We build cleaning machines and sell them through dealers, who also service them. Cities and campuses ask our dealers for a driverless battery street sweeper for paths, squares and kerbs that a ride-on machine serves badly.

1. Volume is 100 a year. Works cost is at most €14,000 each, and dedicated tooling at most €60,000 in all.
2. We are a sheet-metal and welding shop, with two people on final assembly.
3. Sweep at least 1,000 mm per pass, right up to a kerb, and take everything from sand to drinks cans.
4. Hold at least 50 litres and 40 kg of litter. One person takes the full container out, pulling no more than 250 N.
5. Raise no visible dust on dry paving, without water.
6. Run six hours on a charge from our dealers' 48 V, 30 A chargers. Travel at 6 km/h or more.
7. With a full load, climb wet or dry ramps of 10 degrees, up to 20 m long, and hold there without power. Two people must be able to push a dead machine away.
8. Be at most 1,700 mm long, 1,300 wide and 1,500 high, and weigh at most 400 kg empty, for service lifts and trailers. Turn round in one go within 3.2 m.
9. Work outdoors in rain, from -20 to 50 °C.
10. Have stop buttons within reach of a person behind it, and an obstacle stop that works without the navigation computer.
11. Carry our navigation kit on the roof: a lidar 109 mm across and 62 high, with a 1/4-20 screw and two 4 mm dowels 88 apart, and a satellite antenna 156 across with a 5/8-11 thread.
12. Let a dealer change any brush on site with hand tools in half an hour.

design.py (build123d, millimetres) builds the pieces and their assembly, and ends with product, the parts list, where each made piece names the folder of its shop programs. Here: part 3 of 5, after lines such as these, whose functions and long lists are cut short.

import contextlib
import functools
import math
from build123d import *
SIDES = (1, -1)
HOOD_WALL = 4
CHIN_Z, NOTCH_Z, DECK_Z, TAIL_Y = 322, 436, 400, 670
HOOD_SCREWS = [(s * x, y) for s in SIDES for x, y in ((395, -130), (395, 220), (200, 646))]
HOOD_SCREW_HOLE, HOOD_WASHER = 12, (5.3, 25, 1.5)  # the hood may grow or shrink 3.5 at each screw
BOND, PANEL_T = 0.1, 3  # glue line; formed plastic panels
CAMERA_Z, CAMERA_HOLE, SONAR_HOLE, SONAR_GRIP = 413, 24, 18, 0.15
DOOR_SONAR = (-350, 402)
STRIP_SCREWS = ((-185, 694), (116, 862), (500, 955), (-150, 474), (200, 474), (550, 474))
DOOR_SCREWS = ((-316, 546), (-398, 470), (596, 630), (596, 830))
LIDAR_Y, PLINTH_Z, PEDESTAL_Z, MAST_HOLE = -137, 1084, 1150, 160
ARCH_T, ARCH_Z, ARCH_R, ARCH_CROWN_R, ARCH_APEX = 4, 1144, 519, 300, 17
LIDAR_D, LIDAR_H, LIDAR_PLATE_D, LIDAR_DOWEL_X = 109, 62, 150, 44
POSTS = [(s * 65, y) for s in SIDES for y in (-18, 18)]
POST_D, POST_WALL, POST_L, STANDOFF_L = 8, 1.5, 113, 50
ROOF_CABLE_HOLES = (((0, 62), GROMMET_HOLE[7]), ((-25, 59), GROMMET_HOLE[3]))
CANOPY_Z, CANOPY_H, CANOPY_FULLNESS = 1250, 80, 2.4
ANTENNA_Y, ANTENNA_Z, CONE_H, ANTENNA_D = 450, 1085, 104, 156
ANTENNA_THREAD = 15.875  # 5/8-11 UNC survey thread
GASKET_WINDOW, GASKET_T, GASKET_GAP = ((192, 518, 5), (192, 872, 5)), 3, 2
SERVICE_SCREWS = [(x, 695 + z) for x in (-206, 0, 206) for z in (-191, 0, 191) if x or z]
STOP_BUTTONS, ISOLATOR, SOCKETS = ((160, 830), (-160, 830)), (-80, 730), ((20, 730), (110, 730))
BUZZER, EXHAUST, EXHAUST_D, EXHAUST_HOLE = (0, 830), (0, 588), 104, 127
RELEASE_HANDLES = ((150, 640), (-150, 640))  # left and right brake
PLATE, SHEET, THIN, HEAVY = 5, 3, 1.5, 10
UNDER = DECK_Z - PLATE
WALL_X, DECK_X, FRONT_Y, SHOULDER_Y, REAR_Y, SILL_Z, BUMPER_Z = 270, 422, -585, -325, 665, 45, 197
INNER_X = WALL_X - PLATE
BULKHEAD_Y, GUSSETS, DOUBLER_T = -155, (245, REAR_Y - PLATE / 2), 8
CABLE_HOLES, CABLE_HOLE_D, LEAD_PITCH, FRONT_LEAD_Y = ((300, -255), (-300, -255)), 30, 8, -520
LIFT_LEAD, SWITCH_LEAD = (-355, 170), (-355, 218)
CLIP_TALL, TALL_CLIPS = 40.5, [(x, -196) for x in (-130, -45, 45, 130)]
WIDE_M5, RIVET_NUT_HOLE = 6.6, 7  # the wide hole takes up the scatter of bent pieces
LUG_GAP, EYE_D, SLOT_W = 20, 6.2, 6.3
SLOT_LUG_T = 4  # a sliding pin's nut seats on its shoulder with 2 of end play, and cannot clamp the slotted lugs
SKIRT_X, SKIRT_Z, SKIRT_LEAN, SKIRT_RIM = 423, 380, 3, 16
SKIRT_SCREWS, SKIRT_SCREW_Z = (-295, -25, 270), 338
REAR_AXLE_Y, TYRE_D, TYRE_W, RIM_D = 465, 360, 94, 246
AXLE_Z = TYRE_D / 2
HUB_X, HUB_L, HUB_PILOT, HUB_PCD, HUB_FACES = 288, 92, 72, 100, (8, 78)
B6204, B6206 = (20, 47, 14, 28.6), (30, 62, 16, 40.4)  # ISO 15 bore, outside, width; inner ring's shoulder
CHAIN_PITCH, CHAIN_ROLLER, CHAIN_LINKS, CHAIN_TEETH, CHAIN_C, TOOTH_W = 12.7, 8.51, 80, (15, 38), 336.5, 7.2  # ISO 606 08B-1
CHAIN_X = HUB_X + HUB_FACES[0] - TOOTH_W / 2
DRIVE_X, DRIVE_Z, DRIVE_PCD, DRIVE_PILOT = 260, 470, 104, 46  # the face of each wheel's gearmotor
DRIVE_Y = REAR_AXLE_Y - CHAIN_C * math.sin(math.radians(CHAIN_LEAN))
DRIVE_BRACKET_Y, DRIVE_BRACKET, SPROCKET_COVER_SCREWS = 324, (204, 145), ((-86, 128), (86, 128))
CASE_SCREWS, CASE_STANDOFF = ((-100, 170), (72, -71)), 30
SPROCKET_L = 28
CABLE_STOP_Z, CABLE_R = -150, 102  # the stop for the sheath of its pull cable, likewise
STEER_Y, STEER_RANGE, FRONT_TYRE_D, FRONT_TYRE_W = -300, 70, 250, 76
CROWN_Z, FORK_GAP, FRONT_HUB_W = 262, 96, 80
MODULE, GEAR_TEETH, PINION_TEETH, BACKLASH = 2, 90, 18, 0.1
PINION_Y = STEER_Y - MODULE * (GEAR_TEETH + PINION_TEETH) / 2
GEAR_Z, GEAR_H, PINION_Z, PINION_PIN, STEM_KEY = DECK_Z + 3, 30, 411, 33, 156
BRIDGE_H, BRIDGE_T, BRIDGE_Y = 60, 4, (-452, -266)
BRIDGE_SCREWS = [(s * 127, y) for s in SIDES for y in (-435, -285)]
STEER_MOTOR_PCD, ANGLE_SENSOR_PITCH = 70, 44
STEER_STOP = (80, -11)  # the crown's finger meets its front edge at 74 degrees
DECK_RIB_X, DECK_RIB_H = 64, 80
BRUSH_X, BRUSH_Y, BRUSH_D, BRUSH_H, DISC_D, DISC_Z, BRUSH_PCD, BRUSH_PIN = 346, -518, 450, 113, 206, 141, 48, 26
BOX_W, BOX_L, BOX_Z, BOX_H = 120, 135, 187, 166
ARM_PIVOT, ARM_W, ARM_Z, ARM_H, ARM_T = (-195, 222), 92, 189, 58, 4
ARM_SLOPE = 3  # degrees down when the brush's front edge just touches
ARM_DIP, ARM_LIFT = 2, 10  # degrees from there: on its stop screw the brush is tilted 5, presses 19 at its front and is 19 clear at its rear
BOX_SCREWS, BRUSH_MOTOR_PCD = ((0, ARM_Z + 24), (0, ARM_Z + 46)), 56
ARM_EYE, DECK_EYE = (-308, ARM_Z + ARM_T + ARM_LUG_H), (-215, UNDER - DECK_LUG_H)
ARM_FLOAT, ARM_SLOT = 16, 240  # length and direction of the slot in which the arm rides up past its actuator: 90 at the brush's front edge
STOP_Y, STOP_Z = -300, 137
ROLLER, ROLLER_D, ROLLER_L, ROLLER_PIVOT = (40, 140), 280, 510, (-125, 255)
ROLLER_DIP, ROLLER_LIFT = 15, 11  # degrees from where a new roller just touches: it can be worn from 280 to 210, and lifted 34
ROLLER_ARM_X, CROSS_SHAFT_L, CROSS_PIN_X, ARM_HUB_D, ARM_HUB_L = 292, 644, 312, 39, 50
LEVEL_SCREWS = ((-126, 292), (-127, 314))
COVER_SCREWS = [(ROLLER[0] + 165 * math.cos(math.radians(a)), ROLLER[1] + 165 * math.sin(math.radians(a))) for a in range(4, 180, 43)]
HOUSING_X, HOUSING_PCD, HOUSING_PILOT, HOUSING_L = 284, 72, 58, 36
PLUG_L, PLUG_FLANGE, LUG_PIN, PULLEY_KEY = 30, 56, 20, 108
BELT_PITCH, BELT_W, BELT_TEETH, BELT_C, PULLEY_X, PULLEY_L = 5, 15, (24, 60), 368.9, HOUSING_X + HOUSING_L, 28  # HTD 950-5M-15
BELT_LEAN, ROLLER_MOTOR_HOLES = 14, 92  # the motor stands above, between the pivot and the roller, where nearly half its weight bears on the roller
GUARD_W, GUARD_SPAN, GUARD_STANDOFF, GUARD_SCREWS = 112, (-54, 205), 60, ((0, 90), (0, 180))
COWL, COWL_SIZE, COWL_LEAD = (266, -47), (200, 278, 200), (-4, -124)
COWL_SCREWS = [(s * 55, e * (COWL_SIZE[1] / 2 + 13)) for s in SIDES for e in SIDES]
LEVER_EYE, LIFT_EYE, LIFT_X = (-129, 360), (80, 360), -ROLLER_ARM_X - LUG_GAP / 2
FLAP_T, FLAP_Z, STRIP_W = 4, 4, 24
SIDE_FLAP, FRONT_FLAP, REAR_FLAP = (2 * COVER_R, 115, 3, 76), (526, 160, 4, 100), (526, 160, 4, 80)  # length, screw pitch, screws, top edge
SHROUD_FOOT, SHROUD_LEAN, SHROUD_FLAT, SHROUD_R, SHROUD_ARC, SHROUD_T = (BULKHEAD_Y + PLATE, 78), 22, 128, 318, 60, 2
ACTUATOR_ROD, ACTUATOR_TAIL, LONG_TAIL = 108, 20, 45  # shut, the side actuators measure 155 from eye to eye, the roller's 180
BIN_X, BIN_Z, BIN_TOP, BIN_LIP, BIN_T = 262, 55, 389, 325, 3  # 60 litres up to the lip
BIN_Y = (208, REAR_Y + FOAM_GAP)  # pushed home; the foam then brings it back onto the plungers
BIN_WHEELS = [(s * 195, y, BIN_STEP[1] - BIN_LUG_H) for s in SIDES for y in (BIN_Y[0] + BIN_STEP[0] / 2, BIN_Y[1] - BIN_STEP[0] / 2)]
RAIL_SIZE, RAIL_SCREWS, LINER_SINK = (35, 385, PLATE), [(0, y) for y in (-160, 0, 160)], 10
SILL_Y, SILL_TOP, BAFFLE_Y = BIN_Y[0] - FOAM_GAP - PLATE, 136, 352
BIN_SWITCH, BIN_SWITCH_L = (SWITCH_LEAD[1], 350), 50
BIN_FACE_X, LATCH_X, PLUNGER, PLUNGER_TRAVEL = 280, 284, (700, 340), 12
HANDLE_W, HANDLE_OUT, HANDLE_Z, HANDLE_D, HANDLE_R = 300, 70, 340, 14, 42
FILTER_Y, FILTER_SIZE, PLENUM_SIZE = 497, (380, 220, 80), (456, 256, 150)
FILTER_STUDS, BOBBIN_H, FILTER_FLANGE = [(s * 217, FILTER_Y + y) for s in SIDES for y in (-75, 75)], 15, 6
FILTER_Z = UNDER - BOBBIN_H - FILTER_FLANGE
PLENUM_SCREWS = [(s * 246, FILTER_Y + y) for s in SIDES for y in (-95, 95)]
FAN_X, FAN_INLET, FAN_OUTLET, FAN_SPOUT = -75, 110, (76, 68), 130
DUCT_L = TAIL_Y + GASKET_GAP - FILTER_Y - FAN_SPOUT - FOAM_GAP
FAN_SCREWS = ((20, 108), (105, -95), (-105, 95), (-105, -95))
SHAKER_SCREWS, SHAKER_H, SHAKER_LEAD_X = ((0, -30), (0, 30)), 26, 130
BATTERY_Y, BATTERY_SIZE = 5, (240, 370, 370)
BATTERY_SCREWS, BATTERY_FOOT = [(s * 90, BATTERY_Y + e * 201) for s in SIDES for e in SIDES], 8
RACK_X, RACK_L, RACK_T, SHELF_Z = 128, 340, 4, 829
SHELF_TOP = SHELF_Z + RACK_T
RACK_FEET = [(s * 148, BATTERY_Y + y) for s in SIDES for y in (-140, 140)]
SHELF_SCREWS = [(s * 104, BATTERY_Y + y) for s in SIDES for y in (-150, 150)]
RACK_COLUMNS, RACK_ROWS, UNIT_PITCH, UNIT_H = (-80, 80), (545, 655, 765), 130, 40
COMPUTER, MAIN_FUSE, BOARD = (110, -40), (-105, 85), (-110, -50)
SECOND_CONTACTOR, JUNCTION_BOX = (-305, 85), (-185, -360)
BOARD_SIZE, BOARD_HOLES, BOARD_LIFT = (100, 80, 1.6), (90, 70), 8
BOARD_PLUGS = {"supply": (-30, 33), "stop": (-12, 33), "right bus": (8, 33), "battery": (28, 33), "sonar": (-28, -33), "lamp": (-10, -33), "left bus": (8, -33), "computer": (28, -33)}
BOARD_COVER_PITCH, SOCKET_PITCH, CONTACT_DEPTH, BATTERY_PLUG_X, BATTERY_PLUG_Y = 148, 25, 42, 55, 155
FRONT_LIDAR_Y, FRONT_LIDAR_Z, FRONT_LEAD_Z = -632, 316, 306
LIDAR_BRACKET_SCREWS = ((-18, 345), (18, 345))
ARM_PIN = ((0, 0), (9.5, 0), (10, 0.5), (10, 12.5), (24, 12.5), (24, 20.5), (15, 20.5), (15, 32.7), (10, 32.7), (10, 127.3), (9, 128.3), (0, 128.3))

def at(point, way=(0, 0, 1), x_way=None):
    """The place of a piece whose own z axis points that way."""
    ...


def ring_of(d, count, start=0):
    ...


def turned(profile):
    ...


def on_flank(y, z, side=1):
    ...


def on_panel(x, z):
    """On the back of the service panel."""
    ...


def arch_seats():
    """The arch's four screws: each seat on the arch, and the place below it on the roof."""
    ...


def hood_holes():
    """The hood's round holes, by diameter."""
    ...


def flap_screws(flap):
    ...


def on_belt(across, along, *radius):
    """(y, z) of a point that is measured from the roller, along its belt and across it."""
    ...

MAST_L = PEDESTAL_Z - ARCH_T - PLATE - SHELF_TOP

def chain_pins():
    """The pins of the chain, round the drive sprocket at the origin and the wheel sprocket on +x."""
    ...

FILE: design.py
def make_antenna():
    r = ANTENNA_THREAD / 2
    return turned(((r, 0), (22, 0), (30, 10), (ANTENNA_D / 2, 26), (ANTENNA_D / 2, 38, 6), (40, 54, 80), (0, 54), (0, 20), (r, 20)))


def make_heading_antenna():
    return turned(((0, 0), (22, 0), (22, 14, 6), (0, 14)))


def make_sonar():  # without the rubber ribs that grip its hole
    """Pushed in like a car's parking sensor; its leads plug into the socket on its back."""
    r = (SONAR_HOLE + SONAR_GRIP) / 2
    return turned(((0, -16), (6, -16), (6, -9), (r - 1, -9), (r, -7), (r, BOND), (12, BOND), (11, 2.5), (8, 2.5), (7.5, 1.5), (0, 1.5)))


def make_camera():
    r = CAMERA_HOLE / 2 - 0.05
    return turned(((0, -28), (6, -28), (6, -20), (r, -20), (r, 0.2), (15, 0.2), (14, 5), (9, 5), (8, 3), (4, 6, 8), (0, 6)))


def make_stop_collar():
    return turned(((0, -14), (11, -14), (11, 0), (14.8, 0), (14.8, 11), (9.1, 11), (9.1, 4), (0, 4)))


def make_stop_button():
    return turned(((0, 9), (9, 9), (9, 20), (20, 20), (20, 39, 9), (0, 39)))


def make_contact_block():
    """The part of a panel device that is screwed on from behind and carries its terminals."""
    with BuildPart() as block:
        add(turned(((11, 0), (15, 0), (15, -14), (20, -14), (20, -CONTACT_DEPTH), (0, -CONTACT_DEPTH), (0, -12), (11, -12))))
    return block.part


def make_isolator_collar():
    return turned(((0, -14), (11, -14), (11, 0), (26, 0), (24, 8), (6.05, 8), (6.05, -3.9), (8.1, -3.9), (8.1, -7.1), (0, -7.1)))


def make_isolator_knob():
    with BuildPart() as knob:
        add(turned(((0, -7), (8, -7), (8, -4), (6, -4), (6, 8), (20, 8), (20, 14), (0, 14))))
        with BuildSketch(Plane.XY.offset(14)):
            SlotOverall(52, 12)
        extrude(amount=16)
    return knob.part


def make_socket():
    return turned(((0, -CONTACT_DEPTH - SHEET), (9.5, -CONTACT_DEPTH - SHEET), (9.5, -14), (11, -14), (11, 0), (17, 0), (17, 3), (14, 3), (14, 20, 2), (0, 20)))


def make_release_handle():
    """Unlocked with a key, it pulls a brake's release and stays out until it is pushed back; drawn pushed home, as one piece."""
    with BuildPart() as handle:
        add(turned(((0, -CONTACT_DEPTH - SHEET), (9.5, -CONTACT_DEPTH - SHEET), (9.5, -14), (11, -14), (11, 0), (17, 0), (17, 8), (8, 8), (8, 30), (0, 30))))
        with BuildSketch(Plane.XY.offset(30)):
            SlotOverall(64, 16)
        extrude(amount=14)
    return handle.part


def make_buzzer():
    return turned(((0, -30), (9.5, -30), (9.5, -14), (11, -14), (11, 0), (14.5, 0), (14.5, 16, 4), (0, 16)))


def make_bin_switch():
    """Looks through the wall at the bin's front edge, which covers it only when the bin is home."""
    return turned(((0, 0), (8.5, 0), (9, 0.5), (9, BIN_SWITCH_L - 12), (6, BIN_SWITCH_L - 12), (6, BIN_SWITCH_L), (0, BIN_SWITCH_L)))


# ---------------------------------------------------------------- where each copy goes, in the order of assembly

UP, DOWN, FORE, AFT = (0, 0, 1), (0, 0, -1), (0, -1, 0), (0, 1, 0)
PLACES, BODIES, JOINS, BENCHES = {}, {"frame": []}, [], [[]]


def copy_of(piece, place, body):
    PLACES.setdefault(piece, []).append(place)
    name = f"{piece}-{len(PLACES[piece])}"
    BODIES.setdefault(body, []).append(name)
    return name


def step(names, way, travel, how):
    BENCHES[-1].append({"put": names, **({"from": list(way), "travel": travel} if way else {}), **how})


def fit(piece, place, way=None, travel=400, body="frame", joins=(), **how):
    """Puts one copy, which comes from that way, and joins it."""
    return fit_unit([(piece, place, body)], way, travel, joins, **how)[0]


def fit_unit(parts, way=None, travel=400, joins=(), **how):
    """Puts the parts of one bought unit together; the joins are the first part's."""
    names = [copy_of(*part) for part in parts]
    JOINS.extend([names[0], other, kind] for other, kind in joins)
    step(names, way, travel, how)
    return names


def drive(piece, places, body="frame", joins=(), travel=60):
    """Puts screws, nuts, pins and washers, each along its own axis."""
    ways = {}
    for place in places:
        name = copy_of(piece, place, body)
        JOINS.extend([name, other, kind] for other, kind in joins)
        ways.setdefault(tuple(round(c, 5) for c in Plane(place).z_dir), []).append(name)
    for way, names in ways.items():
        step(names, way, travel, {})


@contextlib.contextmanager
def bench(name, way=None, travel=500, **how):
    """What is fitted inside is built aside, and then put as one."""
    BENCHES.append([])
    yield
    steps = BENCHES.pop()
    BENCHES[-1].append({"group": name, "steps": steps})
    step(["@" + name], way, travel, how)


def spread(place, points, z=0):
    return [place * Pos(x, y, z) for x, y in points]


def welded(*others):
    return [(other, "weld") for other in others]


def way_of(place, sign=1):
    return tuple(round(sign * c, 5) for c in Plane(place).z_dir)


FLIP = Rot(180, 0, 0)
HAND = {1: "left", -1: "right"}
SLOPE = Pos(0, *ARM_PIVOT) * Rot(ARM_SLOPE, 0, 0) * Pos(0, *ARM_PIVOT).inverse()  # from a level side arm to its place
ROD_EYE = tuple((SLOPE * Pos(0, *ARM_EYE)).position)[1:]


def fit_bearing(number, place, way, seat, outer_body, inner_body):
    return fit_unit([(f"Bearing {number} outer ring", place, outer_body), (f"Bearing {number} inner ring", place, inner_body)], way, 120, [(seat, "press")])[1]


def fit_hub(place, outer_body, inner_body):
    hub = fit("Bearing hub", place, body=outer_body)
    fit_bearing(6206, place, way_of(place, -1), hub, outer_body, inner_body)
    fit("Bearing spacer", place * Pos(0, 0, B6206[2]), way_of(place), 120, inner_body)
    fit_bearing(6206, place * Pos(0, 0, HUB_L - B6206[2]), way_of(place), hub, outer_body, inner_body)


def fit_shaft_end(place, d, body):
    drive(f"Large washer M{d}", [place], body)
    drive({8: "Cap screw M8x20, thread lock", 12: "Bolt M12x25, thread lock"}[d], [place * Pos(0, 0, d / 4)], body)


def fit_eye_pin(x, eye, side, body, *nut_way):
    place = at((x + side * (LUG_GAP / 2 + PLATE), *eye), (side, 0, 0))
    drive("Shoulder screw", [place], body, travel=45)
    fit("Lock nut M5", place * FLIP * Pos(0, 0, LUG_GAP + 2 * PLATE), body=body, path=[[-10 * side, 0, 0], *nut_way])


def fit_lugs(piece, place, way, on, body="frame", thickness=PLATE):
    for s in SIDES:
        fit(piece, place * Pos(s * (LUG_GAP + thickness) / 2, 0), way, body=body, joins=welded(on))


def fit_guard(piece, place, screws, standoff, length, side=1, body="frame", **how):
    """A rimmed sheet on its standoffs; place is on the plate that carries them, with x pointing out of it or, for side -1, into it."""
    feet = [place * at((0, *p), (side, 0, 0)) for p in screws]
    drive(standoff, feet, body)
    fit(piece, place * Pos(side * (length + THIN), 0), None if how else way_of(feet[0]), body=body, **how)
    drive("Button screw M5x8, thread lock", [foot * Pos(0, 0, length + THIN) for foot in feet], body)


def fit_grommet(cable, place, plate):
    drive(f"Grommet {cable}", [place], joins=[(plate, "press")], travel=40)


def skirt_place(side):
    return Location((side * SKIRT_X, 0, SKIRT_Z), (0, side * SKIRT_LEAN, 0))


def rail_place(side):
    return Pos(side * (INNER_X - RAIL_SIZE[0] / 2), REAR_Y - RAIL_SIZE[1] / 2, SILL_Z)


def fit_frame():
    """MIG-welded upside down on the deck."""
    deck = fit("Deck", Pos(0, 0, UNDER))
    fit_lugs("Float lug", Pos(LIFT_X, *LIFT_EYE), DOWN, deck, thickness=SLOT_LUG_T)
    for s in SIDES:
        fit("Drive bracket", Pos(s * (DRIVE_X + DOUBLER_T / 2), DRIVE_BRACKET_Y, DECK_Z), UP, joins=welded(deck))
        fit("Steering stop", Pos(s * STEER_STOP[0], STEER_Y + STEER_STOP[1]), DOWN, joins=welded(deck))
    walls = []
    for s in SIDES:
        out = (s, 0, 0)
        walls.append(fit("Side wall", Pos(s * (WALL_X - PLATE / 2), 0), DOWN, joins=welded(deck)))
        axle = fit("Stub axle", at((s * INNER_X, REAR_AXLE_Y, AXLE_Z), out), out, joins=welded(walls[-1]))
        fit("Axle plate", Pos(s * (WALL_X + DOUBLER_T / 2), REAR_AXLE_Y, AXLE_Z), out, joins=welded(deck, walls[-1], axle))
        fit("Pivot plate", Pos(s * (WALL_X + DOUBLER_T / 2), *ARM_PIVOT), out, joins=welded(deck, walls[-1]))
        fit_lugs("Lug", at((s * BRUSH_X, *DECK_EYE), DOWN), FORE, deck)
        fit("Stop bracket", Location((s * BRUSH_X, STOP_Y, STOP_Z), (0, 90 - s * 90, 0)), out, joins=welded(walls[-1]))
        gussets = [fit("Gusset", Location((s * WALL_X, y, 0), 90 - s * 90), DOWN, joins=welded(deck, walls[-1])) for y in GUSSETS]
        fit("Latch bracket", Pos(s * (LATCH_X + PLATE / 2), *PLUNGER), AFT, joins=welded(gussets[-1]))
        for y in SKIRT_SCREWS:
            fit("Skirt tab", skirt_place(s) * Pos(-s * (THIN + PLATE / 2), y), DOWN, joins=welded(deck))
    bumper = fit("Bumper", Pos(0, FRONT_Y - PLATE), FORE, joins=welded(deck, *walls))
    bulkhead = fit("Bulkhead", Pos(0, BULKHEAD_Y), DOWN, joins=welded(deck, *walls))
    for s in SIDES:
        fit("Deck rib", Pos(s * DECK_RIB_X, 0), DOWN, joins=welded(deck, bumper, bulkhead))
    lean = math.radians(SHROUD_LEAN)
    fit("Shroud", at((0, *SHROUD_FOOT), (0, math.cos(lean), -math.sin(lean)), (-1, 0, 0)), DOWN, joins=welded(*walls))
    fit("Sill", Pos(0, SILL_Y), DOWN, joins=welded(*walls))
    fit("Baffle", Pos(0, BAFFLE_Y), DOWN, joins=welded(deck))
    for s, wall in zip(SIDES, walls):
        fit("Bin rail", rail_place(s), DOWN, joins=welded(wall))
    for s in SIDES:
        pin = at((s * (INNER_X + 0.5), *ARM_PIVOT), (s, 0, 0))
        fit("Arm pin", pin, way_of(pin))
        fit_shaft_end(pin * FLIP * Pos(0, 0, 0.5), 12, "frame")
        fit("Rail liner", rail_place(s) * Pos(0, 0, PLATE), UP, 60)
        drive("Countersunk screw M4x10, nylon patch", spread(rail_place(s), RAIL_SCREWS, 2 * PLATE - 0.5))
    fit("Sill seal", at((0, SILL_Y + PLATE, SILL_TOP - 12), AFT), AFT, 500, joins=[("Sill-1", "glue")])
    for x, y in CABLE_HOLES:
        fit("Deck grommet", Pos(x, y, UNDER), UP, 40, joins=[(deck, "snap")])
    for place in spread(Pos(), ((0, FRONT_LEAD_Y), LIFT_LEAD, SWITCH_LEAD), DECK_Z):
        fit_grommet(5, place, deck)
    fit_grommet(5, at((0, FRONT_Y, FRONT_LEAD_Z), AFT), bumper)
    drive("Tall cable clip", [place * Rot(0, 0, 90) for place in spread(Pos(), TALL_CLIPS, DECK_Z)], joins=[(deck, "snap")])
    switch = at((-INNER_X, *BIN_SWITCH), (-1, 0, 0))
    drive("Bin switch", [switch])
    drive("Switch nut", [switch * Pos(0, 0, PLATE)])


def fit_battery():
    fit("Battery", Pos(0, 0, DECK_Z), UP)
    drive("Cap screw M8x25", spread(Pos(), BATTERY_SCREWS, DECK_Z + BATTERY_FOOT))
    for x, y in BATTERY_SCREWS:
        fit("Lock nut M8", at((x, y, UNDER), DOWN), path=[[0, 0, -150], [0, 600, 0]] if y > BATTERY_Y else [[0, 0, -400]])


def fit_traction():
    pins = chain_pins()
    top, bottom = pins[0], max(pins, key=lambda p: p.X) - Vector(CHAIN_C, 0)
    for s in SIDES:
        out, wheel, shaft = (s, 0, 0), f"{HAND[s]} wheel", f"{HAND[s]} motor shaft"
        run = at((s * CHAIN_X, DRIVE_Y, DRIVE_Z), out, (0, REAR_AXLE_Y - DRIVE_Y, AXLE_Z - DRIVE_Z))
        driver, motor = run * Rot(0, 0, math.degrees(math.atan2(top.Y, top.X))), run * Pos(0, 0, DRIVE_X - CHAIN_X)
        fit_unit([("Wheel motor", motor, "frame"), ("Wheel motor shaft", driver * Pos(0, 0, TOOTH_W / 2 - SPROCKET_L), shaft)], path=[[-40 * s, 0, 0], [0, 0, 300]])
        drive("Cap screw M8x20, thread lock", spread(motor, ring_of(DRIVE_PCD, 4), DOUBLER_T))
        fit("Drive sprocket", driver, out, body=shaft)
        fit_shaft_end(driver * Pos(0, 0, TOOTH_W / 2), 8, shaft)
        sprocket = run * Location((CHAIN_C, 0, 0), math.degrees(math.atan2(bottom.Y, bottom.X)))
        hub = sprocket * Pos(0, 0, HUB_X - CHAIN_X)
        with bench(f"{wheel} hub", out):
            fit_hub(hub, wheel, "frame")
            fit("Wheel sprocket", sprocket, (-s, 0, 0), body=wheel)
            drive("Cap screw M8x20, thread lock", spread(sprocket * FLIP, ring_of(HUB_PCD, 4, 45), TOOTH_W / 2), wheel)
        fit_shaft_end(hub * Pos(0, 0, HUB_L), 12, "frame")
        fit("Chain", run, in_place="opened")
        fit_guard(f"{HAND[s].title()} chain case", Pos(s * (WALL_X + DOUBLER_T), REAR_AXLE_Y, AXLE_Z), CASE_SCREWS, "Case standoff", CASE_STANDOFF, s, path=[[104 * s, 0, 0], [0, 0, -80], [200 * s, 0, 0]])
        fit_guard("Sprocket cover", Location((s * (DRIVE_X + DOUBLER_T), DRIVE_BRACKET_Y, DECK_Z), 90 - s * 90), SPROCKET_COVER_SCREWS, "Guard standoff", GUARD_STANDOFF)
        face = hub * Pos(0, 0, HUB_FACES[1])
        fit_unit([("Rear rim", face, wheel), ("Rear tyre", face, wheel)], out)
        drive("Bolt M10x25, thread lock", spread(face, ring_of(HUB_PCD, 4), 4), wheel)


def fit_cross_flaps():
    for piece, flap, thickness, place, screw in (("Front flap", FRONT_FLAP, THIN, at((0, BULKHEAD_Y, 0), FORE), "Button screw M5x10, thread lock"),
                                                 ("Rear flap", REAR_FLAP, FLAP_T, at((0, SILL_Y + PLATE, 0), AFT, (-1, 0, 0)), "Button screw M5x12, nylon patch")):
        fit(piece, place, way_of(place), 60)
        fit("Cross strip", place * Pos(0, flap[3] - FRONT_FLAP[3], thickness), way_of(place), 60)
        drive(screw, spread(place, flap_screws(flap), thickness + SHEET))

def fit_steering():
    with bench("steering head", DOWN):
        fit_hub(at((0, STEER_Y, GEAR_Z), DOWN), "frame", "fork")
    drive("Cap screw M8x20, thread lock", spread(Pos(0, STEER_Y), ring_of(HUB_PCD, 4, 45), DECK_Z))
    stem, axle = at((0, STEER_Y, CROWN_Z), UP, FORE), at((0, STEER_Y, FRONT_TYRE_D / 2), (1, 0, 0))
    with bench("fork", DOWN):
        crown = fit("Fork crown", Pos(0, STEER_Y, CROWN_Z), body="fork")
        fit("Steering stem", stem, UP, body="fork", joins=welded(crown))
        for s in SIDES:
            fit("Fork leg", Pos(s * (FORK_GAP + HEAVY) / 2, STEER_Y, FRONT_TYRE_D / 2), DOWN, body="fork", joins=welded(crown))
    fit("Stem key", stem * Pos(11, 0, STEM_KEY), FORE, 40, "fork")
    fit("Steering gear", stem * Pos(0, 0, GEAR_Z - CROWN_Z), UP, body="fork")
    fit_shaft_end(Pos(0, STEER_Y, GEAR_Z + GEAR_H), 12, "fork")
    fit("Encoder magnet", Pos(0, STEER_Y, GEAR_Z + GEAR_H + 10.5), UP, body="fork", joins=[(BODIES["fork"][-1], "glue")])
    outside = FORK_GAP / 2 + HEAVY
    fit("Axle sleeve", axle * Pos(0, 0, 0.5 - outside), body="fork", path=[[20, 0, 0], [0, 0, -200]])
    with bench("front wheel", path=[[4, 0, 0], [0, 0, -400]]):
        rim = fit_unit([("Front rim", axle, "front wheel"), ("Front tyre", axle, "front wheel")])[0]
        seat = FRONT_HUB_W / 2 - B6204[2]
        fit_bearing(6204, axle * FLIP * Pos(0, 0, seat), (-1, 0, 0), rim, "front wheel", "fork")
        fit("Wheel spacer", axle * Pos(0, 0, -seat), (1, 0, 0), 120, "fork")
        fit_bearing(6204, axle * Pos(0, 0, seat), (1, 0, 0), rim, "front wheel", "fork")
    fit("Front axle", axle * Pos(0, 0, outside) * FLIP, body="fork", path=[[125, 0, 0], [0, 0, -200]])
    drive("Axle cap", [axle * FLIP * Pos(0, 0, outside)], "fork")
    drive("Bolt M12x25, thread lock", [axle * FLIP * Pos(0, 0, outside + HEAVY)], "fork")
    motor = Pos(0, PINION_Y, DECK_Z + BRIDGE_H)
    pinion = Location((0, PINION_Y, PINION_Z), 90 + 180 / PINION_TEETH)
    with bench("steering drive", UP):
        fit("Steering bridge", Pos(0, 0, DECK_Z))
        shaft = fit_unit([("Steering motor", motor, "frame"), ("Steering motor shaft", pinion * Pos(0, 0, DECK_Z + BRIDGE_H - PINION_Z), "pinion")], UP)[1]
        drive("Cap screw M5x12, thread lock", spread(motor * FLIP, ring_of(STEER_MOTOR_PCD, 4, 45), BRIDGE_T))
        wheel = fit("Steering pinion", pinion, DOWN, body="pinion")
        drive("Spring pin 5x28", [pinion * at((0, 0, PINION_PIN), (1, 0, 0))], "pinion", [(shaft, "press"), (wheel, "press")])
        fit("Steering encoder", Pos(0, STEER_Y, DECK_Z + BRIDGE_H), UP)
        drive("Cap screw M4x10, thread lock", spread(Pos(0, STEER_Y), ring_of(ANGLE_SENSOR_PITCH, 2), DECK_Z + BRIDGE_H + 5))
    drive("Button screw M5x10, thread lock", spread(Pos(), BRIDGE_SCREWS, DECK_Z + BRIDGE_T))


def actuator_parts(piece, x, foot, eye, motor_way, name):
    way = Vector(0, eye[0] - foot[0], eye[1] - foot[1]).normalized()
    across = way.cross(Vector(1, 0, 0))
    across *= -math.copysign(1, across.dot(Vector(motor_way)))
    return [(piece, at((x, *foot), way, tuple(across)), f"{name} actuator"), (f"{piece} rod", at((x, *eye), way, tuple(across)), f"{name} rod")]


def fit_chamber_cover(s):
    out = (s, 0, 0)
    flap = at((s * (WALL_X + SHEET), ROLLER[0], 0), out, (0, s, 0))
    with bench(f"{HAND[s]} chamber cover", out, 100):
        cover = fit("Chamber cover", Pos(s * (WALL_X + SHEET / 2), 0))
        drive("Rivet nut M5", spread(flap, flap_screws(SIDE_FLAP)), joins=[(cover, "crimp")])
        fit("Side flap", flap, out, 60)
        fit("Side strip", flap * Pos(0, 0, FLAP_T), out, 60)
        drive("Button screw M5x20, nylon patch", spread(flap, flap_screws(SIDE_FLAP), FLAP_T + SHEET))
    drive("Button screw M5x8, thread lock", [at((s * (WALL_X + SHEET), *p), out) for p in COVER_SCREWS])


def fit_roller_end(s):
    """A plug that runs in a pair of bearings, so that neither belt nor roller can cock it."""
    out, inward, axis = (s, 0, 0), (-s, 0, 0), at((0, *ROLLER), (s, 0, 0))
    seat, plug = axis * Pos(0, 0, HOUSING_X), axis * Pos(0, 0, ROLLER_L / 2 - PLUG_L)
    with bench(f"{HAND[s]} roller bearing", out):
        housing = fit("Bearing housing", seat, body="roller arms")
        fit_bearing(6204, seat, inward, housing, "roller arms", "roller")
    drive("Button screw M6x25, thread lock", spread(seat, ring_of(HOUSING_PCD, 4, 45), HOUSING_L), "roller arms")
    if s > 0:
        with bench("drive plug", inward, 150):
            driver = fit("Drive plug", plug, body="roller")
            drive("Drive lug pin", [plug * at((0, 0, LUG_PIN), (1, 0, 0))], "roller", [(driver, "press")], 90)
    else:
        fit("Idler plug", plug, inward, 150, "roller")
    fit("Roller spacer", seat * Pos(0, 0, B6204[2]), out, 100, "roller")
    fit_bearing(6204, seat * Pos(0, 0, HOUSING_L - B6204[2]), out, housing, "roller arms", "roller")


def fit_roller_lift():
    hubs, lean = [], math.radians(BELT_LEAN)
    for s, wall, arm, path in ((1, "Side wall-1", "Drive arm", [[12, 0, 0], [0, 600 * math.sin(lean), -600 * math.cos(lean)]]), (-1, "Side wall-2", "Lift arm", [[-200, 0, 0]])):
        out = (s, 0, 0)
        drive("Pivot bush", [at((s * WALL_X, *ROLLER_PIVOT), out)], joins=[(wall, "press")])
        with bench(arm.lower(), path=path):
            plate = fit(arm, Pos(s * ROLLER_ARM_X + HEAVY / 2, 0), body="roller arms")
            hubs.append(fit("Arm hub", at((s * (CROSS_SHAFT_L / 2 - ARM_HUB_L), *ROLLER_PIVOT), out, UP), out, 100, "roller arms", welded(plate)))  # on the inner side
    shaft = fit("Cross shaft", at((-CROSS_SHAFT_L / 2, *ROLLER_PIVOT), (1, 0, 0), UP), (1, 0, 0), 800, "roller arms")
    for s, hub in zip(SIDES, hubs):
        drive("Spring pin 6x36", [at((s * CROSS_PIN_X, *ROLLER_PIVOT), DOWN)], "roller arms", [(shaft, "press"), (hub, "press")])
    fit_unit(actuator_parts("Roller actuator", LIFT_X, LIFT_EYE, LEVER_EYE, UP, "roller"), path=[[0, 0, -60], [-250, 0, 0]])
    fit_eye_pin(LIFT_X, LIFT_EYE, -1, "roller actuator", [0, 0, -150])
    fit("Lock nut M5", at((HEAVY - ROLLER_ARM_X, *LEVER_EYE), (1, 0, 0)), AFT, 60, "roller arms")
    drive("Shoulder screw", [at((LIFT_X - LUG_GAP / 2, *LEVER_EYE), (-1, 0, 0))], "roller arms", travel=45)


def fit_roller_drive():
    roller, motor = (at((0, *on_belt(0, along)), (1, 0, 0)) for along in (0, BELT_C))
    motor *= Rot(0, 0, BELT_LEAN)
    fit_roller_end(1)
    fit_unit([("Roller motor", motor * Pos(0, 0, ROLLER_ARM_X), "roller arms"), ("Roller motor shaft", motor * Pos(0, 0, PULLEY_X), "roller rotor")], path=[[-60, 0, 0], [0, 0, 400]])
    drive("Cap screw M8x20, thread lock", spread(motor, ring_of(ROLLER_MOTOR_HOLES * math.sqrt(2), 4, 45), ROLLER_ARM_X + HEAVY), "roller arms")
    fit("Pulley key", roller * Pos(6.5, 0, ROLLER_L / 2 - PLUG_L + PULLEY_KEY), AFT, 40, "roller")
    for piece, place, body in (("Motor pulley", motor, "roller rotor"), ("Roller pulley", roller, "roller")):
        fit(piece, place * Pos(0, 0, PULLEY_X), (1, 0, 0), body=body)
        fit_shaft_end(place * Pos(0, 0, PULLEY_X + PULLEY_L), 8, body)
    fit("Roller belt", motor * Location((0, 0, PULLEY_X + 18), -90), body="roller arms", in_place="threaded")
    fit_guard("Belt guard", Location((ROLLER_ARM_X + HEAVY, *ROLLER), (BELT_LEAN, 0, 0)), GUARD_SCREWS, "Guard standoff", GUARD_STANDOFF, body="roller arms", path=[[20, 0, 0], [0, 70, -280]])


def fit_motor_cowl():
    cowl = Pos(*COWL, DECK_Z)
    with bench("motor cowl", UP):
        hat = fit("Motor cowl", cowl)
        for s in SIDES:
            fit("Cowl cheek", cowl * Pos(s * (COWL_SIZE[0] - THIN) / 2, 0), (s, 0, 0), joins=welded(hat))
        fit_grommet(7, cowl * Pos(*COWL_LEAD, COWL_SIZE[2]), hat)
    drive("Button screw M5x8, thread lock", spread(cowl, COWL_SCREWS, THIN))


def fit_roller():
    """The roller is changed from the right, behind the skirt: the idler arm's two bolts, the cover's five screws, and it slides out."""
    out = (-1, 0, 0)
    fit("Roller brush", at((0, *ROLLER), (1, 0, 0)), out, 800, "roller")
    fit_chamber_cover(-1)
    with bench("idler arm", out, 110):
        fit("Idler arm", Pos(-ROLLER_ARM_X - HEAVY / 2, 0), body="roller arms")
        fit_roller_end(-1)
        fit_shaft_end(at((-PULLEY_X, *ROLLER), out), 8, "roller")
    drive("Bolt M8x20, nylon patch", [at((-ROLLER_ARM_X - HEAVY, *p), out) for p in LEVEL_SCREWS], "roller arms")


def fit_side_brush(s):
    out, arm, brush = (s, 0, 0), f"{HAND[s]} arm", f"{HAND[s]} brush"
    lowest, place, up, down = math.radians(ARM_SLOPE + ARM_DIP), SLOPE * Pos(s * BRUSH_X, 0), way_of(SLOPE), way_of(SLOPE, -1)
    tip = ARM_PIVOT[1] - (ARM_PIVOT[1] - ARM_Z) / math.cos(lowest) - (ARM_PIVOT[0] - STOP_Y + 4) * math.tan(lowest)
    drive("Stop screw", [at((s * BRUSH_X, STOP_Y, tip - 80), DOWN)], travel=90)
    drive("Lock nut M8", [Pos(s * BRUSH_X, STOP_Y, STOP_Z + HEAVY / 2)], travel=45)
    motor, disc = place * Pos(0, BRUSH_Y, ARM_Z + ARM_T), place * Pos(0, BRUSH_Y, DISC_Z)
    box_screws = [place * at((x, FRONT_Y, z), FORE) for x, z in BOX_SCREWS]
    with bench(arm, out):
        channel = fit("Side arm", place * Pos(0, 0, ARM_Z), body=arm)
        fit_lugs("Arm lug", place * Pos(0, *ARM_EYE), up, channel, arm, SLOT_LUG_T)
        drive("Rivet nut M5", [screw * Pos(0, 0, -THIN) for screw in box_screws], arm, [(channel, "crimp")])
        drive("Pivot bush", [at((s * BRUSH_X + e * ARM_W / 2, *ARM_PIVOT), (e, 0, 0)) for e in SIDES], arm, [(channel, "press")])
        shaft = fit_unit([("Brush motor", motor, arm), ("Brush motor shaft", motor, brush)], up)[1]
        drive("Cap screw M5x12, thread lock", spread(motor * FLIP, ring_of(BRUSH_MOTOR_PCD, 4, 45), ARM_T), arm)
        hub = fit("Brush hub", disc, down, body=brush)
        drive("Spring pin 5x28", [disc * at((0, 0, BRUSH_PIN), (1, 0, 0))], brush, [(shaft, "press"), (hub, "press")])
        with bench(f"{HAND[s]} motor box", up):
            box = fit("Motor box", place * Pos(0, FRONT_Y, BOX_Z), body=arm)
            for e in SIDES:
                fit("Box cheek", place * Pos(e * (BOX_W - THIN) / 2, FRONT_Y, BOX_Z), (e, 0, 0), body=arm, joins=welded(box))
        drive("Box screw, thread lock", box_screws, arm)
    fit_shaft_end(at((s * (INNER_X + 0.5 + ARM_PIN[-1][1]), *ARM_PIVOT), out), 8, "frame")
    fit_unit(actuator_parts("Actuator", s * BRUSH_X, DECK_EYE, ROD_EYE, AFT, HAND[s]), turn={"at": [0, *DECK_EYE], "axis": [1, 0, 0], "angle": -50}, path=[[0, 0, -55], [s * 200, 0, 0]])
    fit_eye_pin(s * BRUSH_X, DECK_EYE, s, "frame")
    fit_eye_pin(s * BRUSH_X, ROD_EYE, s, f"{HAND[s]} rod", [0, -60, 60], [s * 250, 0, 0])
    fit_unit([("Brush disc", disc, brush), ("Brush bristles", disc, brush)], down)
    drive("Cap screw M8x20, thread lock", [screw * FLIP for screw in spread(disc, ring_of(BRUSH_PCD, 3, 90), -10)], brush)


def fit_dust_system():
    centre = Pos(0, FILTER_Y, DECK_Z)
    for s in SIDES:
        fit("Filter box seal", centre * Pos(0, s * (PLENUM_SIZE[1] - SHEET) / 2), UP, joins=[("Deck-1", "glue")])
    fan = centre * Pos(FAN_X, 0, PLENUM_SIZE[2])
    with bench("filter box", UP):
        box = fit("Filter box", centre)
        drive("Rivet nut M5", spread(fan, FAN_SCREWS), joins=[(box, "crimp")])
        fit_grommet(5, centre * Pos(SHAKER_LEAD_X, 0, PLENUM_SIZE[2]), box)
    drive("Button screw M5x10, thread lock", spread(Pos(), PLENUM_SCREWS, DECK_Z + SHEET))
    fit_unit([("Fan housing", fan, "frame"), ("Fan impeller", fan, "fan")], UP)
    drive("Button screw M5x16, nylon patch", spread(fan, FAN_SCREWS, 4))
    for place in spread(Pos(), FILTER_STUDS, UNDER):
        fit("Filter mount", place, DOWN, 60)


def fit_filter():
    """It hangs on rubber. With the bin out, four wing nuts let it down, and the shaker is unplugged."""
    place = Pos(0, FILTER_Y, FILTER_Z)
    shaker = place * Pos(0, 0, FILTER_SIZE[2])
    with bench("filter", path=[[0, 0, -160], [0, 400, 0]]):
        fit_unit([("Filter", place, "frame"), ("Filter gasket", place * Pos(0, 0, FILTER_FLANGE), "frame")], joins=[("Filter gasket-1", "glue")])
        fit_unit([("Shaker motor", shaker, "frame"), ("Shaker rotor", shaker * at((0, 0, SHAKER_H), (1, 0, 0), DOWN), "shaker")], UP)
        drive("Cap screw M4x10, thread lock", spread(shaker, SHAKER_SCREWS, 4))
    drive("Wing lock nut", [at((x, y, FILTER_Z), DOWN) for x, y in FILTER_STUDS])


def fit_bin():
    """TIG-welded from aluminium."""
    with bench("bin", AFT, 520):
        face = fit("Bin face", Pos(0, BIN_Y[1]), body="bin")
        fit("Bin handle", Pos(0, BIN_Y[1], HANDLE_Z), AFT, body="bin", joins=welded(face))
        tray = fit("Bin tray", Pos(), FORE, body="bin", joins=welded(face))
        for wheel in BIN_WHEELS:
            fit_lugs("Bin lug", at(wheel, DOWN), DOWN, tray, "bin")
        for s in SIDES:
            fit("Bin side", Pos(s * (BIN_X - BIN_T / 2), 0), (s, 0, 0), body="bin", joins=welded(face, tray))
            fit("Bin catch", Pos(s * (BIN_FACE_X - PLATE / 2), *PLUNGER), AFT, body="bin", joins=welded(face))
        for k, (x, *axle) in enumerate(BIN_WHEELS, 1):
            fit("Bin wheel", at((x, *axle), (1, 0, 0)), DOWN, body=f"bin wheel {k}")
            fit_eye_pin(x, axle, -math.copysign(1, x), "bin", [0, 0, -60])
        fit("Bin gasket", Pos(0, BIN_Y[1]), UP, body="bin", joins=[(face, "glue")])
    for s in SIDES:
        place = at((s * (LATCH_X + 20), *PLUNGER), (s, 0, 0))
        with bench(f"{HAND[s]} plunger", (s, 0, 0), 200):
            fit_unit([("Plunger body", place, "frame"), ("Plunger pin", place, f"{HAND[s]} plunger")])
            drive("Plunger nut", [place * FLIP * Pos(0, 0, 7)])


RACK_UNITS = {"traction": ("Traction driver", 1, 1, 2), "steering": ("Motor driver", 1, 0, 2), "fan": ("Motor driver", 1, 1, 1), "roller": ("Motor driver", 1, 0, 1),
              "contactor": ("Main contactor", -1, 1, 2), "fuses": ("Fuse box", -1, 1, 1), "safety": ("Safety relay", -1, 1, 0),
              "converter": ("Converter", -1, 0, 2), "brushes": ("Brush driver", -1, 0, 1), "lifts": ("Lift driver", -1, 0, 0)}  # piece, side, column, row
UNITS = {name: (piece, at((s * RACK_X, BATTERY_Y + RACK_COLUMNS[column], RACK_ROWS[row]), (s, 0, 0))) for name, (piece, s, column, row) in RACK_UNITS.items()}
UNITS |= {"computer": ("Computer", Pos(*COMPUTER, SHELF_TOP)), "main fuse": ("Main fuse", Pos(*MAIN_FUSE, SHELF_TOP))}
UNITS |= {"second contactor": ("Main contactor", Location((*SECOND_CONTACTOR, DECK_Z), 90)), "junction": ("Junction box", Location((*JUNCTION_BOX, DECK_Z), 90))}


def fit_electrics():
    for s in SIDES:
        fit("Rack side", Location((0, BATTERY_Y, DECK_Z), 90 - s * 90), UP, 450)
    drive("Button screw M5x10, thread lock", spread(Pos(), RACK_FEET, DECK_Z + RACK_T))
    fit_motor_cowl()
    with bench("shelf", UP):
        shelf = fit("Shelf", Pos(0, 0, SHELF_Z))
        mast = fit("Mast", Pos(0, LIDAR_Y, SHELF_TOP), UP, joins=welded(shelf))
        head = Pos(0, LIDAR_Y, SHELF_TOP + MAST_L)
        plate = fit("Mast plate", head, UP, joins=welded(mast))
        for (place, _), cable in zip(ROOF_CABLE_HOLES, (7, 3)):
            fit_grommet(cable, head * Pos(place) * FLIP, plate)
    drive("Cap screw M4x10, thread lock", spread(Pos(), SHELF_SCREWS, SHELF_TOP))
    for piece, place in UNITS.values():
        fit(piece, place, way_of(place), 100)
        drive("Cap screw M4x10, thread lock", spread(place, ring_of(UNIT_PITCH, 2), 6))
    board, holes = Pos(*BOARD, SHELF_TOP), [(s * BOARD_HOLES[0] / 2, e * BOARD_HOLES[1] / 2) for s in SIDES for e in SIDES]
    drive("Board standoff", spread(board, holes))
    fit("Controller board", board * Pos(0, 0, BOARD_LIFT), UP)
    drive("Cap screw M3x6, thread lock", spread(board, holes, BOARD_LIFT + BOARD_SIZE[2]))
    fit("Board cover", board, UP, 100)
    drive("Cap screw M4x10, thread lock", spread(board, ring_of(BOARD_COVER_PITCH, 2), THIN))
    lidar = at((0, FRONT_LIDAR_Y, FRONT_LIDAR_Z), DOWN)
    with bench("front lidar", FORE):
        fit("Lidar bracket", Pos(0, FRONT_Y - PLATE, FRONT_LIDAR_Z))
        fit_unit([("Front lidar", lidar, "frame"), ("Front lidar window", lidar * Pos(0, 0, 20), "frame"), ("Front lidar cap", lidar * Pos(0, 0, 50), "frame")], DOWN)
        drive("Cap screw M4x10, thread lock", spread(lidar * FLIP, ring_of(36, 2), SHEET))
    drive("Button screw M5x8, thread lock", [at((x, FRONT_Y - PLATE - SHEET, z), FORE) for x, z in LIDAR_BRACKET_SCREWS])


def fit_hood():
    holes = hood_holes()
    fit("Nose seal", Pos(), UP, joins=[("Deck-1", "glue")])
    with bench("hood", UP, 900):
        hood = fit("Hood", Pos())
        drive("Rivet nut M5", holes[RIVET_NUT_HOLE], joins=[(hood, "crimp")])
        from_inside = [[0, 550, 0], [0, 0, -600]]
        beds = [fit(bed, Pos(), path=from_inside, joins=[(hood, "glue")]) for bed in ("Face bed", "Lens bed")]  # on the primed hood
        fit("Face panel", Pos(), path=from_inside, joins=[(beds[0], "glue")])
        lens = fit("Lamp lens", Pos(), path=from_inside, joins=[(beds[1], "glue")])
        fit("Lamp panel", Pos(), path=from_inside, joins=[(lens, "glue")])
        drive("Ultrasonic sensor", holes[SONAR_HOLE], joins=[(hood, "press")])
        drive("Camera", holes[CAMERA_HOLE], joins=[(hood, "glue")])
        for s in SIDES:
            fit(f"{HAND[s].title()} hatch seal", Pos(), (-s, 0, 0), 100, joins=[(hood, "glue")])
    drive("Hood washer", [at((x, y, UNDER), DOWN) for x, y in HOOD_SCREWS])
    drive("Button screw M5x20, nylon patch", [at((x, y, UNDER - HOOD_WASHER[2]), DOWN) for x, y in HOOD_SCREWS])
    fit("Panel gasket", Pos(0, TAIL_Y), AFT, joins=[(hood, "glue")])
    with bench("service panel", AFT):
        panel = fit("Service panel", Pos(0, TAIL_Y + GASKET_GAP))
        duct = fit("Exhaust duct", on_panel(*EXHAUST) * FLIP, FORE, joins=[(panel, "glue")])
        fit("Duct seal", on_panel(*EXHAUST) * FLIP * Pos(0, 0, DUCT_L), FORE, joins=[(duct, "glue")])
        fronts = [on_panel(*p) * Pos(0, 0, SHEET) for p in (*STOP_BUTTONS, ISOLATOR, *SOCKETS, BUZZER)]
        for s, place in zip(SIDES, fronts):
            fit_unit([("Emergency stop collar", place, "frame"), ("Emergency stop button", place, f"{HAND[s]} stop button")], AFT)
        fit_unit([("Isolator collar", fronts[2], "frame"), ("Isolator knob", fronts[2], "isolator knob")], AFT)
        fit("Charging socket", fronts[3], AFT)
        fit("Data socket", fronts[4], AFT)
        fit("Warning buzzer", fronts[5], AFT)
        for p in RELEASE_HANDLES:
            fit("Release handle", on_panel(*p) * Pos(0, 0, SHEET), AFT)
        for piece, place in zip(("Emergency stop contacts", "Emergency stop contacts", "Isolator contacts"), fronts):
            fit(piece, place * Pos(0, 0, -SHEET), FORE)
        drive("Panel nut", [on_panel(*p) * FLIP for p in (*SOCKETS, BUZZER, *RELEASE_HANDLES)])
    drive("Button screw M5x16, nylon patch", [on_panel(*p) * Pos(0, 0, SHEET) for p in SERVICE_SCREWS])


def fit_roof():
    fit("Pedestal seal", Pos(0, LIDAR_Y, PLINTH_Z), UP, joins=[("Hood-1", "glue")])
    fit("Lidar pedestal", Pos(0, LIDAR_Y), UP)
    for _, roof in arch_seats():
        drive("Arch pad", [roof])
    fit("Roof arch", Pos(0, LIDAR_Y), UP)
    drive("Button screw M5x25, nylon patch", [seat for seat, _ in arch_seats()])
    foot, aerial_hole = Pos(0, LIDAR_Y, PEDESTAL_Z + ARCH_T), Pos(*ROOF_CABLE_HOLES[1][0], PLATE)
    with bench("lidar", UP):
        fit_grommet(3, foot * aerial_hole, fit("Lidar plate", foot))
        fit_unit([(piece, foot * Pos(0, 0, PLATE + z), "frame") for piece, z in (("Roof lidar", 0), ("Roof lidar window", 10), ("Roof lidar cap", LIDAR_H - 12))], UP)
        drive("Lidar screw", [foot * FLIP])
    head = foot * Pos(0, 0, PLATE + POST_L)
    drive("Tie rod", spread(head, POSTS, 11), travel=160)
    drive("Canopy post", spread(foot, POSTS, PLATE), travel=160)
    with bench("canopy plate", UP):
        plate = fit("Canopy plate", head)
        fit_grommet(3, head * aerial_hole, plate)
        fit("Heading antenna", head * Pos(0, -38, PLATE), UP, joins=[(plate, "glue")])
        drive("Canopy standoff", [head * Pos(0, 0, PLATE)])
        drive("Button screw M5x12, nylon patch", [head * FLIP])
    drive("Lock nut M4", spread(head, POSTS, PLATE))
    with bench("canopy", UP):
        canopy = fit("Canopy", Pos(0, LIDAR_Y, CANOPY_Z))
        fit("Canopy collar", Pos(0, LIDAR_Y, CANOPY_Z), DOWN, joins=[(canopy, "glue")])
    drive("Button screw M5x12, nylon patch", [Pos(0, LIDAR_Y, CANOPY_Z + CANOPY_H)])
    fit("Antenna cone", Pos(0, ANTENNA_Y, ANTENNA_Z), UP)
    fit("Antenna bolt", at((0, ANTENNA_Y, ANTENNA_Z - HOOD_WALL), DOWN), path=[[0, 0, -380], [600, 0, 0]])
    fit("Satellite antenna", Pos(0, ANTENNA_Y, ANTENNA_Z + CONE_H), UP)


def fit_flank(s):
    out, hand = (s, 0, 0), HAND[s].title()
    fit(f"{hand} skirt", skirt_place(s), out)
    drive("Skirt screw, thread lock", [skirt_place(s) * at((0, y, SKIRT_SCREW_Z - SKIRT_Z), out) for y in SKIRT_SCREWS])
    door = fit(f"{hand} door", Pos(), out)
    drive("Button screw M5x16, nylon patch", [on_flank(*p, s) * Pos(0, 0, PANEL_T) for p in DOOR_SCREWS])
    fit(f"{hand} door strip", Pos(), out)
    drive("Button screw M5x16, nylon patch", [on_flank(*p, s) * Pos(0, 0, 2 * PANEL_T) for p in STRIP_SCREWS])
    drive("Ultrasonic sensor", [on_flank(*DOOR_SONAR, s) * Pos(0, 0, PANEL_T)], joins=[(door, "press")])


# ---------------------------------------------------------------- joints

def hinge(name, on, moves, point, axis, **more):
    return {"name": name, "type": "hinge", "on": on, "moves": moves, "at": list(point), "axis": list(axis), **more}


def slide(name, on, moves, point, axis, span, **more):
    return {**hinge(name, on, moves, point, axis, range=span, **more), "type": "slide"}


def stroke(pivot, foot, eye, angle):
    """What an actuator travels while its arm turns by that angle about +x."""
    pivot, foot, eye = Vector(*pivot), Vector(*foot), Vector(*eye)
    return round((pivot + (eye - pivot).rotate(Axis.Z, angle) - foot).length - (eye - foot).length, 2)


ARM_STROKE = [stroke(ARM_PIVOT, DECK_EYE, ROD_EYE, angle) for angle in (-ARM_LIFT, ARM_DIP)]  # raised, lowered
ROLLER_STROKE = [stroke(ROLLER_PIVOT, LIFT_EYE, LEVER_EYE, angle) for angle in (ROLLER_LIFT, -ROLLER_DIP)]
HANGING = {f"{name} float.slide": 0 for name in ("left", "right", "roller")}  # off the road, each brush hangs at the end of its slot


def rod_way(foot, eye):
    return Vector(0, eye[0] - foot[0], eye[1] - foot[1]).normalized()


def pin_in_slot(name, on, moves, point, way, length, **more):
    """Lost motion in a lift: the brush's weight keeps the pin at 0 until the road pushes the brush up."""
    return {**slide(name, on, moves, point, way, [0, length], about=[1, 0, 0], holds_by="load", **more), "type": "turn-slide"}


def side_joints(s):
    hand, slot = HAND[s], math.radians(ARM_SLOT + ARM_SLOPE)
    return [hinge(f"{hand} wheel", "frame", f"{hand} wheel", (s * (HUB_X + HUB_FACES[1]), REAR_AXLE_Y, AXLE_Z), (1, 0, 0)),
            hinge(f"{hand} motor shaft", "frame", f"{hand} motor shaft", (s * 230, DRIVE_Y, DRIVE_Z), (1, 0, 0)),
            hinge(f"{hand} arm", "frame", f"{hand} arm", (s * BRUSH_X, *ARM_PIVOT), (-1, 0, 0)),
            pin_in_slot(f"{hand} float", f"{hand} arm", f"{hand} rod", (s * BRUSH_X, *ROD_EYE), (0, math.cos(slot), math.sin(slot)), ARM_FLOAT),
            slide(f"{hand} lift", f"{hand} rod", f"{hand} actuator", (s * BRUSH_X, *ROD_EYE), -rod_way(DECK_EYE, ROD_EYE), ARM_STROKE, after={f"{hand} float.slide": 0}),
            hinge(f"{hand} brush", f"{hand} arm", f"{hand} brush", (s * BRUSH_X, BRUSH_Y, ARM_Z + 15), (0, 0, -s)),
            slide(f"{hand} plunger", "frame", f"{hand} plunger", (s * LATCH_X, *PLUNGER), (s, 0, 0), [0, PLUNGER_TRAVEL]),
            slide(f"{hand} stop button", "frame", f"{hand} stop button", (s * STOP_BUTTONS[0][0], TAIL_Y + 12, STOP_BUTTONS[0][1]), FORE, [0, 5])]  # without the twist that releases it


# ---------------------------------------------------------------- cables

RED, BLACK, ORANGE, GREY, VIOLET = "red rubber", "black rubber", "#d9741c rubber", "grey rubber", "#6a3d9a rubber"


def lead(d, finish, *points, slack=(), free=None):
    """A cable along straight runs with round corners; free is its end on a moving body, reached by a loose loop that hangs through the points and ways of slack."""
    points = [Vector(p) for p in points]
    runs = [b - a for a, b in zip(points, points[1:])]
    ways = [run.normalized() for run in runs]
    bends = [0, *(math.tan(math.radians(a.get_angle(b)) / 2) for a, b in zip(ways, ways[1:])), 0]
    radii = [min(6 * d, (run.length - 1) / (bends[k] + bends[k + 1] or 1)) for k, run in enumerate(runs)]
    through = [("frame", points[0], ways[0])]
    for k in range(1, len(runs)):
        reach = bends[k] * min(radii[k - 1], radii[k])
        through += [("frame", points[k] - ways[k - 1] * reach, ways[k - 1]), ("frame", points[k] + ways[k] * reach, ways[k])]
    through += [("frame", points[-1], ways[-1]), *(("frame", p, way) for p, way in slack), *([free] if free else [])]
    return {"d": d, "finish": finish, "through": [[body, [round(c, 2) for c in p], [round(c, 4) for c in way]] for body, p, way in through]}


def leave(unit, socket, reach, u=0, v=0):
    """A socket of a unit, and the point in front of it where its cable turns."""
    return [(UNITS[unit][1] * Pos(SOCKET_PITCH * (socket - 1.5) + u, v, UNIT_H + out)).position for out in (0, reach)]


def enter(*socket):
    return leave(*socket)[::-1]


def board_plug(name, reach):
    return [Vector(*BOARD) + Vector(*BOARD_PLUGS[name], SHELF_TOP + BOARD_LIFT + BOARD_SIZE[2] + out) for out in (0, reach)]


def behind(place, depth, reach, u=0, v=0):
    """The way into the back of a sensor or panel device."""
    return [(place * Pos(u, v, -depth - out)).position for out in (reach, 0)]


def squared(*points):
    """A run in which each size left as None stays as it was at the point before."""
    run = []
    for p in points:
        run.append(tuple(run[-1][k] if c is None else c for k, c in enumerate(p)))
    return run


def route(d, finish, *points, **more):
    return lead(d, finish, *squared(*points), **more)


def supply_cables():
    _, top = None, DECK_Z + BATTERY_SIZE[2] + 14
    plus, data, minus = ((x, BATTERY_PLUG_Y, top) for x in (-BATTERY_PLUG_X, 0, BATTERY_PLUG_X))
    isolator = on_panel(*ISOLATOR)
    return [
        route(9, RED, plus, (_, _, 918), *enter("main fuse", 2, 45)),
        route(9, RED, *leave("main fuse", 0, 40), (_, 250, _), (-89, 520, 740), *behind(isolator, CONTACT_DEPTH, 50, -9)),
        route(9, RED, *leave("contactor", 3, 45), (_, 260, _), (-71, 400, _), *behind(isolator, CONTACT_DEPTH, 50, 9)),
        route(9, RED, *leave("contactor", 0, 137), leave("second contactor", 0, 0)[0]),
        route(9, RED, *leave("second contactor", 3, 120), *enter("fuses", 0, 110)),
        route(9, BLACK, minus, (_, _, 826), (_, 240, _), (_, _, 655), (-208, _, _), *enter("fuses", 3, 40)),
        route(12, BLACK, Vector(data) + (4, 0), (_, _, 824), (20, 260, _), *behind(on_panel(*SOCKETS[0]), CONTACT_DEPTH, 60)),  # 2 x 6 mm2 for the charger's 30 A
        route(10, BLACK, *leave("fuses", 2, 54, 4, -4), (_, 215, 765), (213, _, _), *enter("traction", 3, 45)),
        route(6, BLACK, *leave("fuses", 2, 54, 5, 5), (_, 200, 632), (203, _, _), *enter("fan", 3, 35)),
        route(7, BLACK, *leave("fuses", 1, 66, 5, 5), (_, -20, 615), (_, -190, _), (208, _, _), *enter("roller", 0, 40)),
        route(6, BLACK, *leave("fuses", 1, 66, 5, -5), (_, -20, 710), (_, -190, _), (203, _, _), *enter("steering", 0, 35)),
        route(5, BLACK, *leave("fuses", 1, 48, -5, -4), *enter("brushes", 3, 48, 0, -4)),
        route(5, BLACK, *leave("fuses", 1, 46, -5, 5), *enter("lifts", 3, 46, 5, -5)),
        route(5, RED, *leave("contactor", 1, 48), *enter("converter", 3, 48, 0, -4)),
        route(4, BLACK, *leave("fuses", 3, 20, -5, -6), (_, _, 710), (_, -37.5, _), *enter("converter", 3, 20, 0, 5)),
        route(5, BLACK, *leave("converter", 2, 46), (_, _, 915), *enter("computer", 0, 42, -5)),
        route(4, BLACK, *leave("converter", 1, 54), (_, _, 830), (_, -17, 872.6), *board_plug("supply", 30)[::-1]),
        route(4, BLACK, *leave("converter", 0, 76), (_, _, 590), (_, 20, _), *enter("safety", 0, 76)),
    ]


def motor_cables():
    _, shaker_z, lean = None, FILTER_Z + FILTER_SIZE[2] + SHAKER_H, math.radians(BELT_LEAN)
    cowl_x, cowl_y = COWL[0] + COWL_LEAD[0], COWL[1] + COWL_LEAD[1]
    cables = [
        route(6, ORANGE, *leave("fan", 2, 48), (_, 230, _), (100, FILTER_Y, 670), (FAN_X + 45, _, _)),
        route(7, ORANGE, *leave("roller", 3, cowl_x - RACK_X - UNIT_H), (_, cowl_y, _), (_, _, 490), slack=[((226, -158, 442), (-1, 0, 0))],
              free=("roller arms", (186, *on_belt(-53, BELT_C - 20)), (0, math.cos(lean), math.sin(lean)))),
        route(6, ORANGE, *leave("steering", 1, 46), (_, -215, _), (120, PINION_Y, 600), (34, _, _)),
        route(5, GREY, *leave("steering", 2, 56, 0, 4), (_, -225, _), (120, PINION_Y, 632), (27, _, _)),
        route(4, GREY, *leave("steering", 2, 64, 0, -4), (_, -235, _), (_, _, 520), (0, -245, 470), (_, STEER_Y + 15, _)),
        route(5, ORANGE, *leave("lifts", 3, 36, 5, 5), (_, _, 490), (_, 210, _), (_, _, 600), (-100, 330, 660), (SHAKER_LEAD_X, 400, 645), (_, FILTER_Y, 600), (_, _, shaker_z + 14),
              (180, _, _), (_, 565, _), (20, _, shaker_z), (_, FILTER_Y + 21, _)),  # its loop lets the filter down until a hand reaches the plug
        route(5, ORANGE, *leave("lifts", 2, 50), (_, _, 470), (LIFT_LEAD[0], -20, _), (_, LIFT_LEAD[1], _), (_, _, 360), slack=[((-375, 125, 315), FORE)],
              free=("roller actuator", (LIFT_X - 40, LIFT_EYE[0] - LONG_TAIL, LIFT_EYE[1]), FORE)),
    ]
    for k, s in enumerate(SIDES):
        x, y = CABLE_HOLES[k]
        near, far = ([(_, lane, _), (240, _, _)] if s > 0 else [] for lane in (-192, -200))  # the left side's leads cross in front of the battery
        gearbox = (PLACES["Actuator"][k] * Pos(-25, 0, 33)).position - Vector(s * 20, 0)
        brake = (PLACES["Wheel motor"][k] * Pos(-CABLE_R, 0, CABLE_STOP_Z + 5)).position
        cables.append(route(5, BLACK, brake, (s * 165, _, _), (s * 212, 300, 575), (_, 500, 630), *behind(on_panel(*RELEASE_HANDLES[k]), CONTACT_DEPTH, 40)))  # pull cable of the brake's release
        cables += [route(7, ORANGE, *leave("traction", 2, 60 + 9 * k, 5 * s), (_, 240 + 10 * k, _), (s * 130, DRIVE_Y, 700), (_, _, DRIVE_Z + 46)),
                   route(5, GREY, *leave("traction", 1, 80 + 7 * k, 5 * s), (_, 270 + 10 * k, _), (s * 60, DRIVE_Y, 640), (_, _, DRIVE_Z + 43)),
                   route(5, ORANGE, *leave("brushes", 0, 24 + 7 * k, 10 * k - 5), (_, -140, 560), (_, _, 445), *near, (x, y - LEAD_PITCH, _), (_, _, 370), free=(f"{HAND[s]} arm", (SLOPE * Pos(s * BRUSH_X, BRUSH_Y + 34, ARM_Z + 78)).position, FORE)),
                   route(5, ORANGE, *leave("lifts", 0, 38 + 7 * k, 10 * k - 5), (_, _, 436), *far, (x, y + LEAD_PITCH, _), (_, _, 380), (s * 292, -225, 350), free=(f"{HAND[s]} actuator", gearbox, (s, 0, 0)))]
    return cables


def control_cables():
    _, top = None, DECK_Z + BATTERY_SIZE[2] + 14
    left, right = (on_panel(*p) for p in STOP_BUTTONS)
    return [
        route(5, GREY, *behind(left, CONTACT_DEPTH, 25)[::-1], *behind(right, CONTACT_DEPTH, 25, 8)),
        route(5, GREY, *leave("safety", 3, 84), (_, 230, _), (_, _, 830), (-168, 500, _), behind(right, CONTACT_DEPTH, 25, -8)[1]),
        route(4, GREY, *leave("safety", 2, 92), *enter("contactor", 2, 92)),
        route(4, GREY, *leave("safety", 2, 137, 0, 6), leave("second contactor", 2, 0)[0]),
        route(5, GREY, *leave("safety", 3, 28, 0, 6), (_, _, 478), (*SWITCH_LEAD, _), (_, _, BIN_SWITCH[1]), (-INNER_X - BIN_SWITCH_L, _, _)),
        route(4, GREY, *board_plug("stop", 22), (_, 20, _), (-252, _, _), (_, _, 620), *enter("safety", 1, 84)),
        route(4, VIOLET, *board_plug("right bus", 30), (_, 30, _), (-268, _, _), (_, -62.5, 760), *enter("brushes", 2, 100)),
        route(4, VIOLET, *leave("brushes", 1, 22), *enter("lifts", 1, 22)),
        route(4, VIOLET, *board_plug("battery", 22), (-5, 30, _), (_, BATTERY_PLUG_Y, _), (_, _, top)),
        route(4, VIOLET, *board_plug("computer", 55.4), (20, _, _), *enter("computer", 0, 25, 5, -5)),
        route(4, VIOLET, *board_plug("left bus", 42), (-70, -108, _), (243, _, _), (_, -37.5, 830), *enter("steering", 3, 75, -5)),
        route(4, VIOLET, *leave("steering", 3, 22, 5), *enter("traction", 0, 22, -5)),
        route(4, VIOLET, *leave("traction", 0, 22, 5), *enter("fan", 1, 22)),
        route(4, VIOLET, *leave("fan", 0, 22, 0, 5), (_, -20, 685), *enter("roller", 2, 22, 0, 5)),
    ]
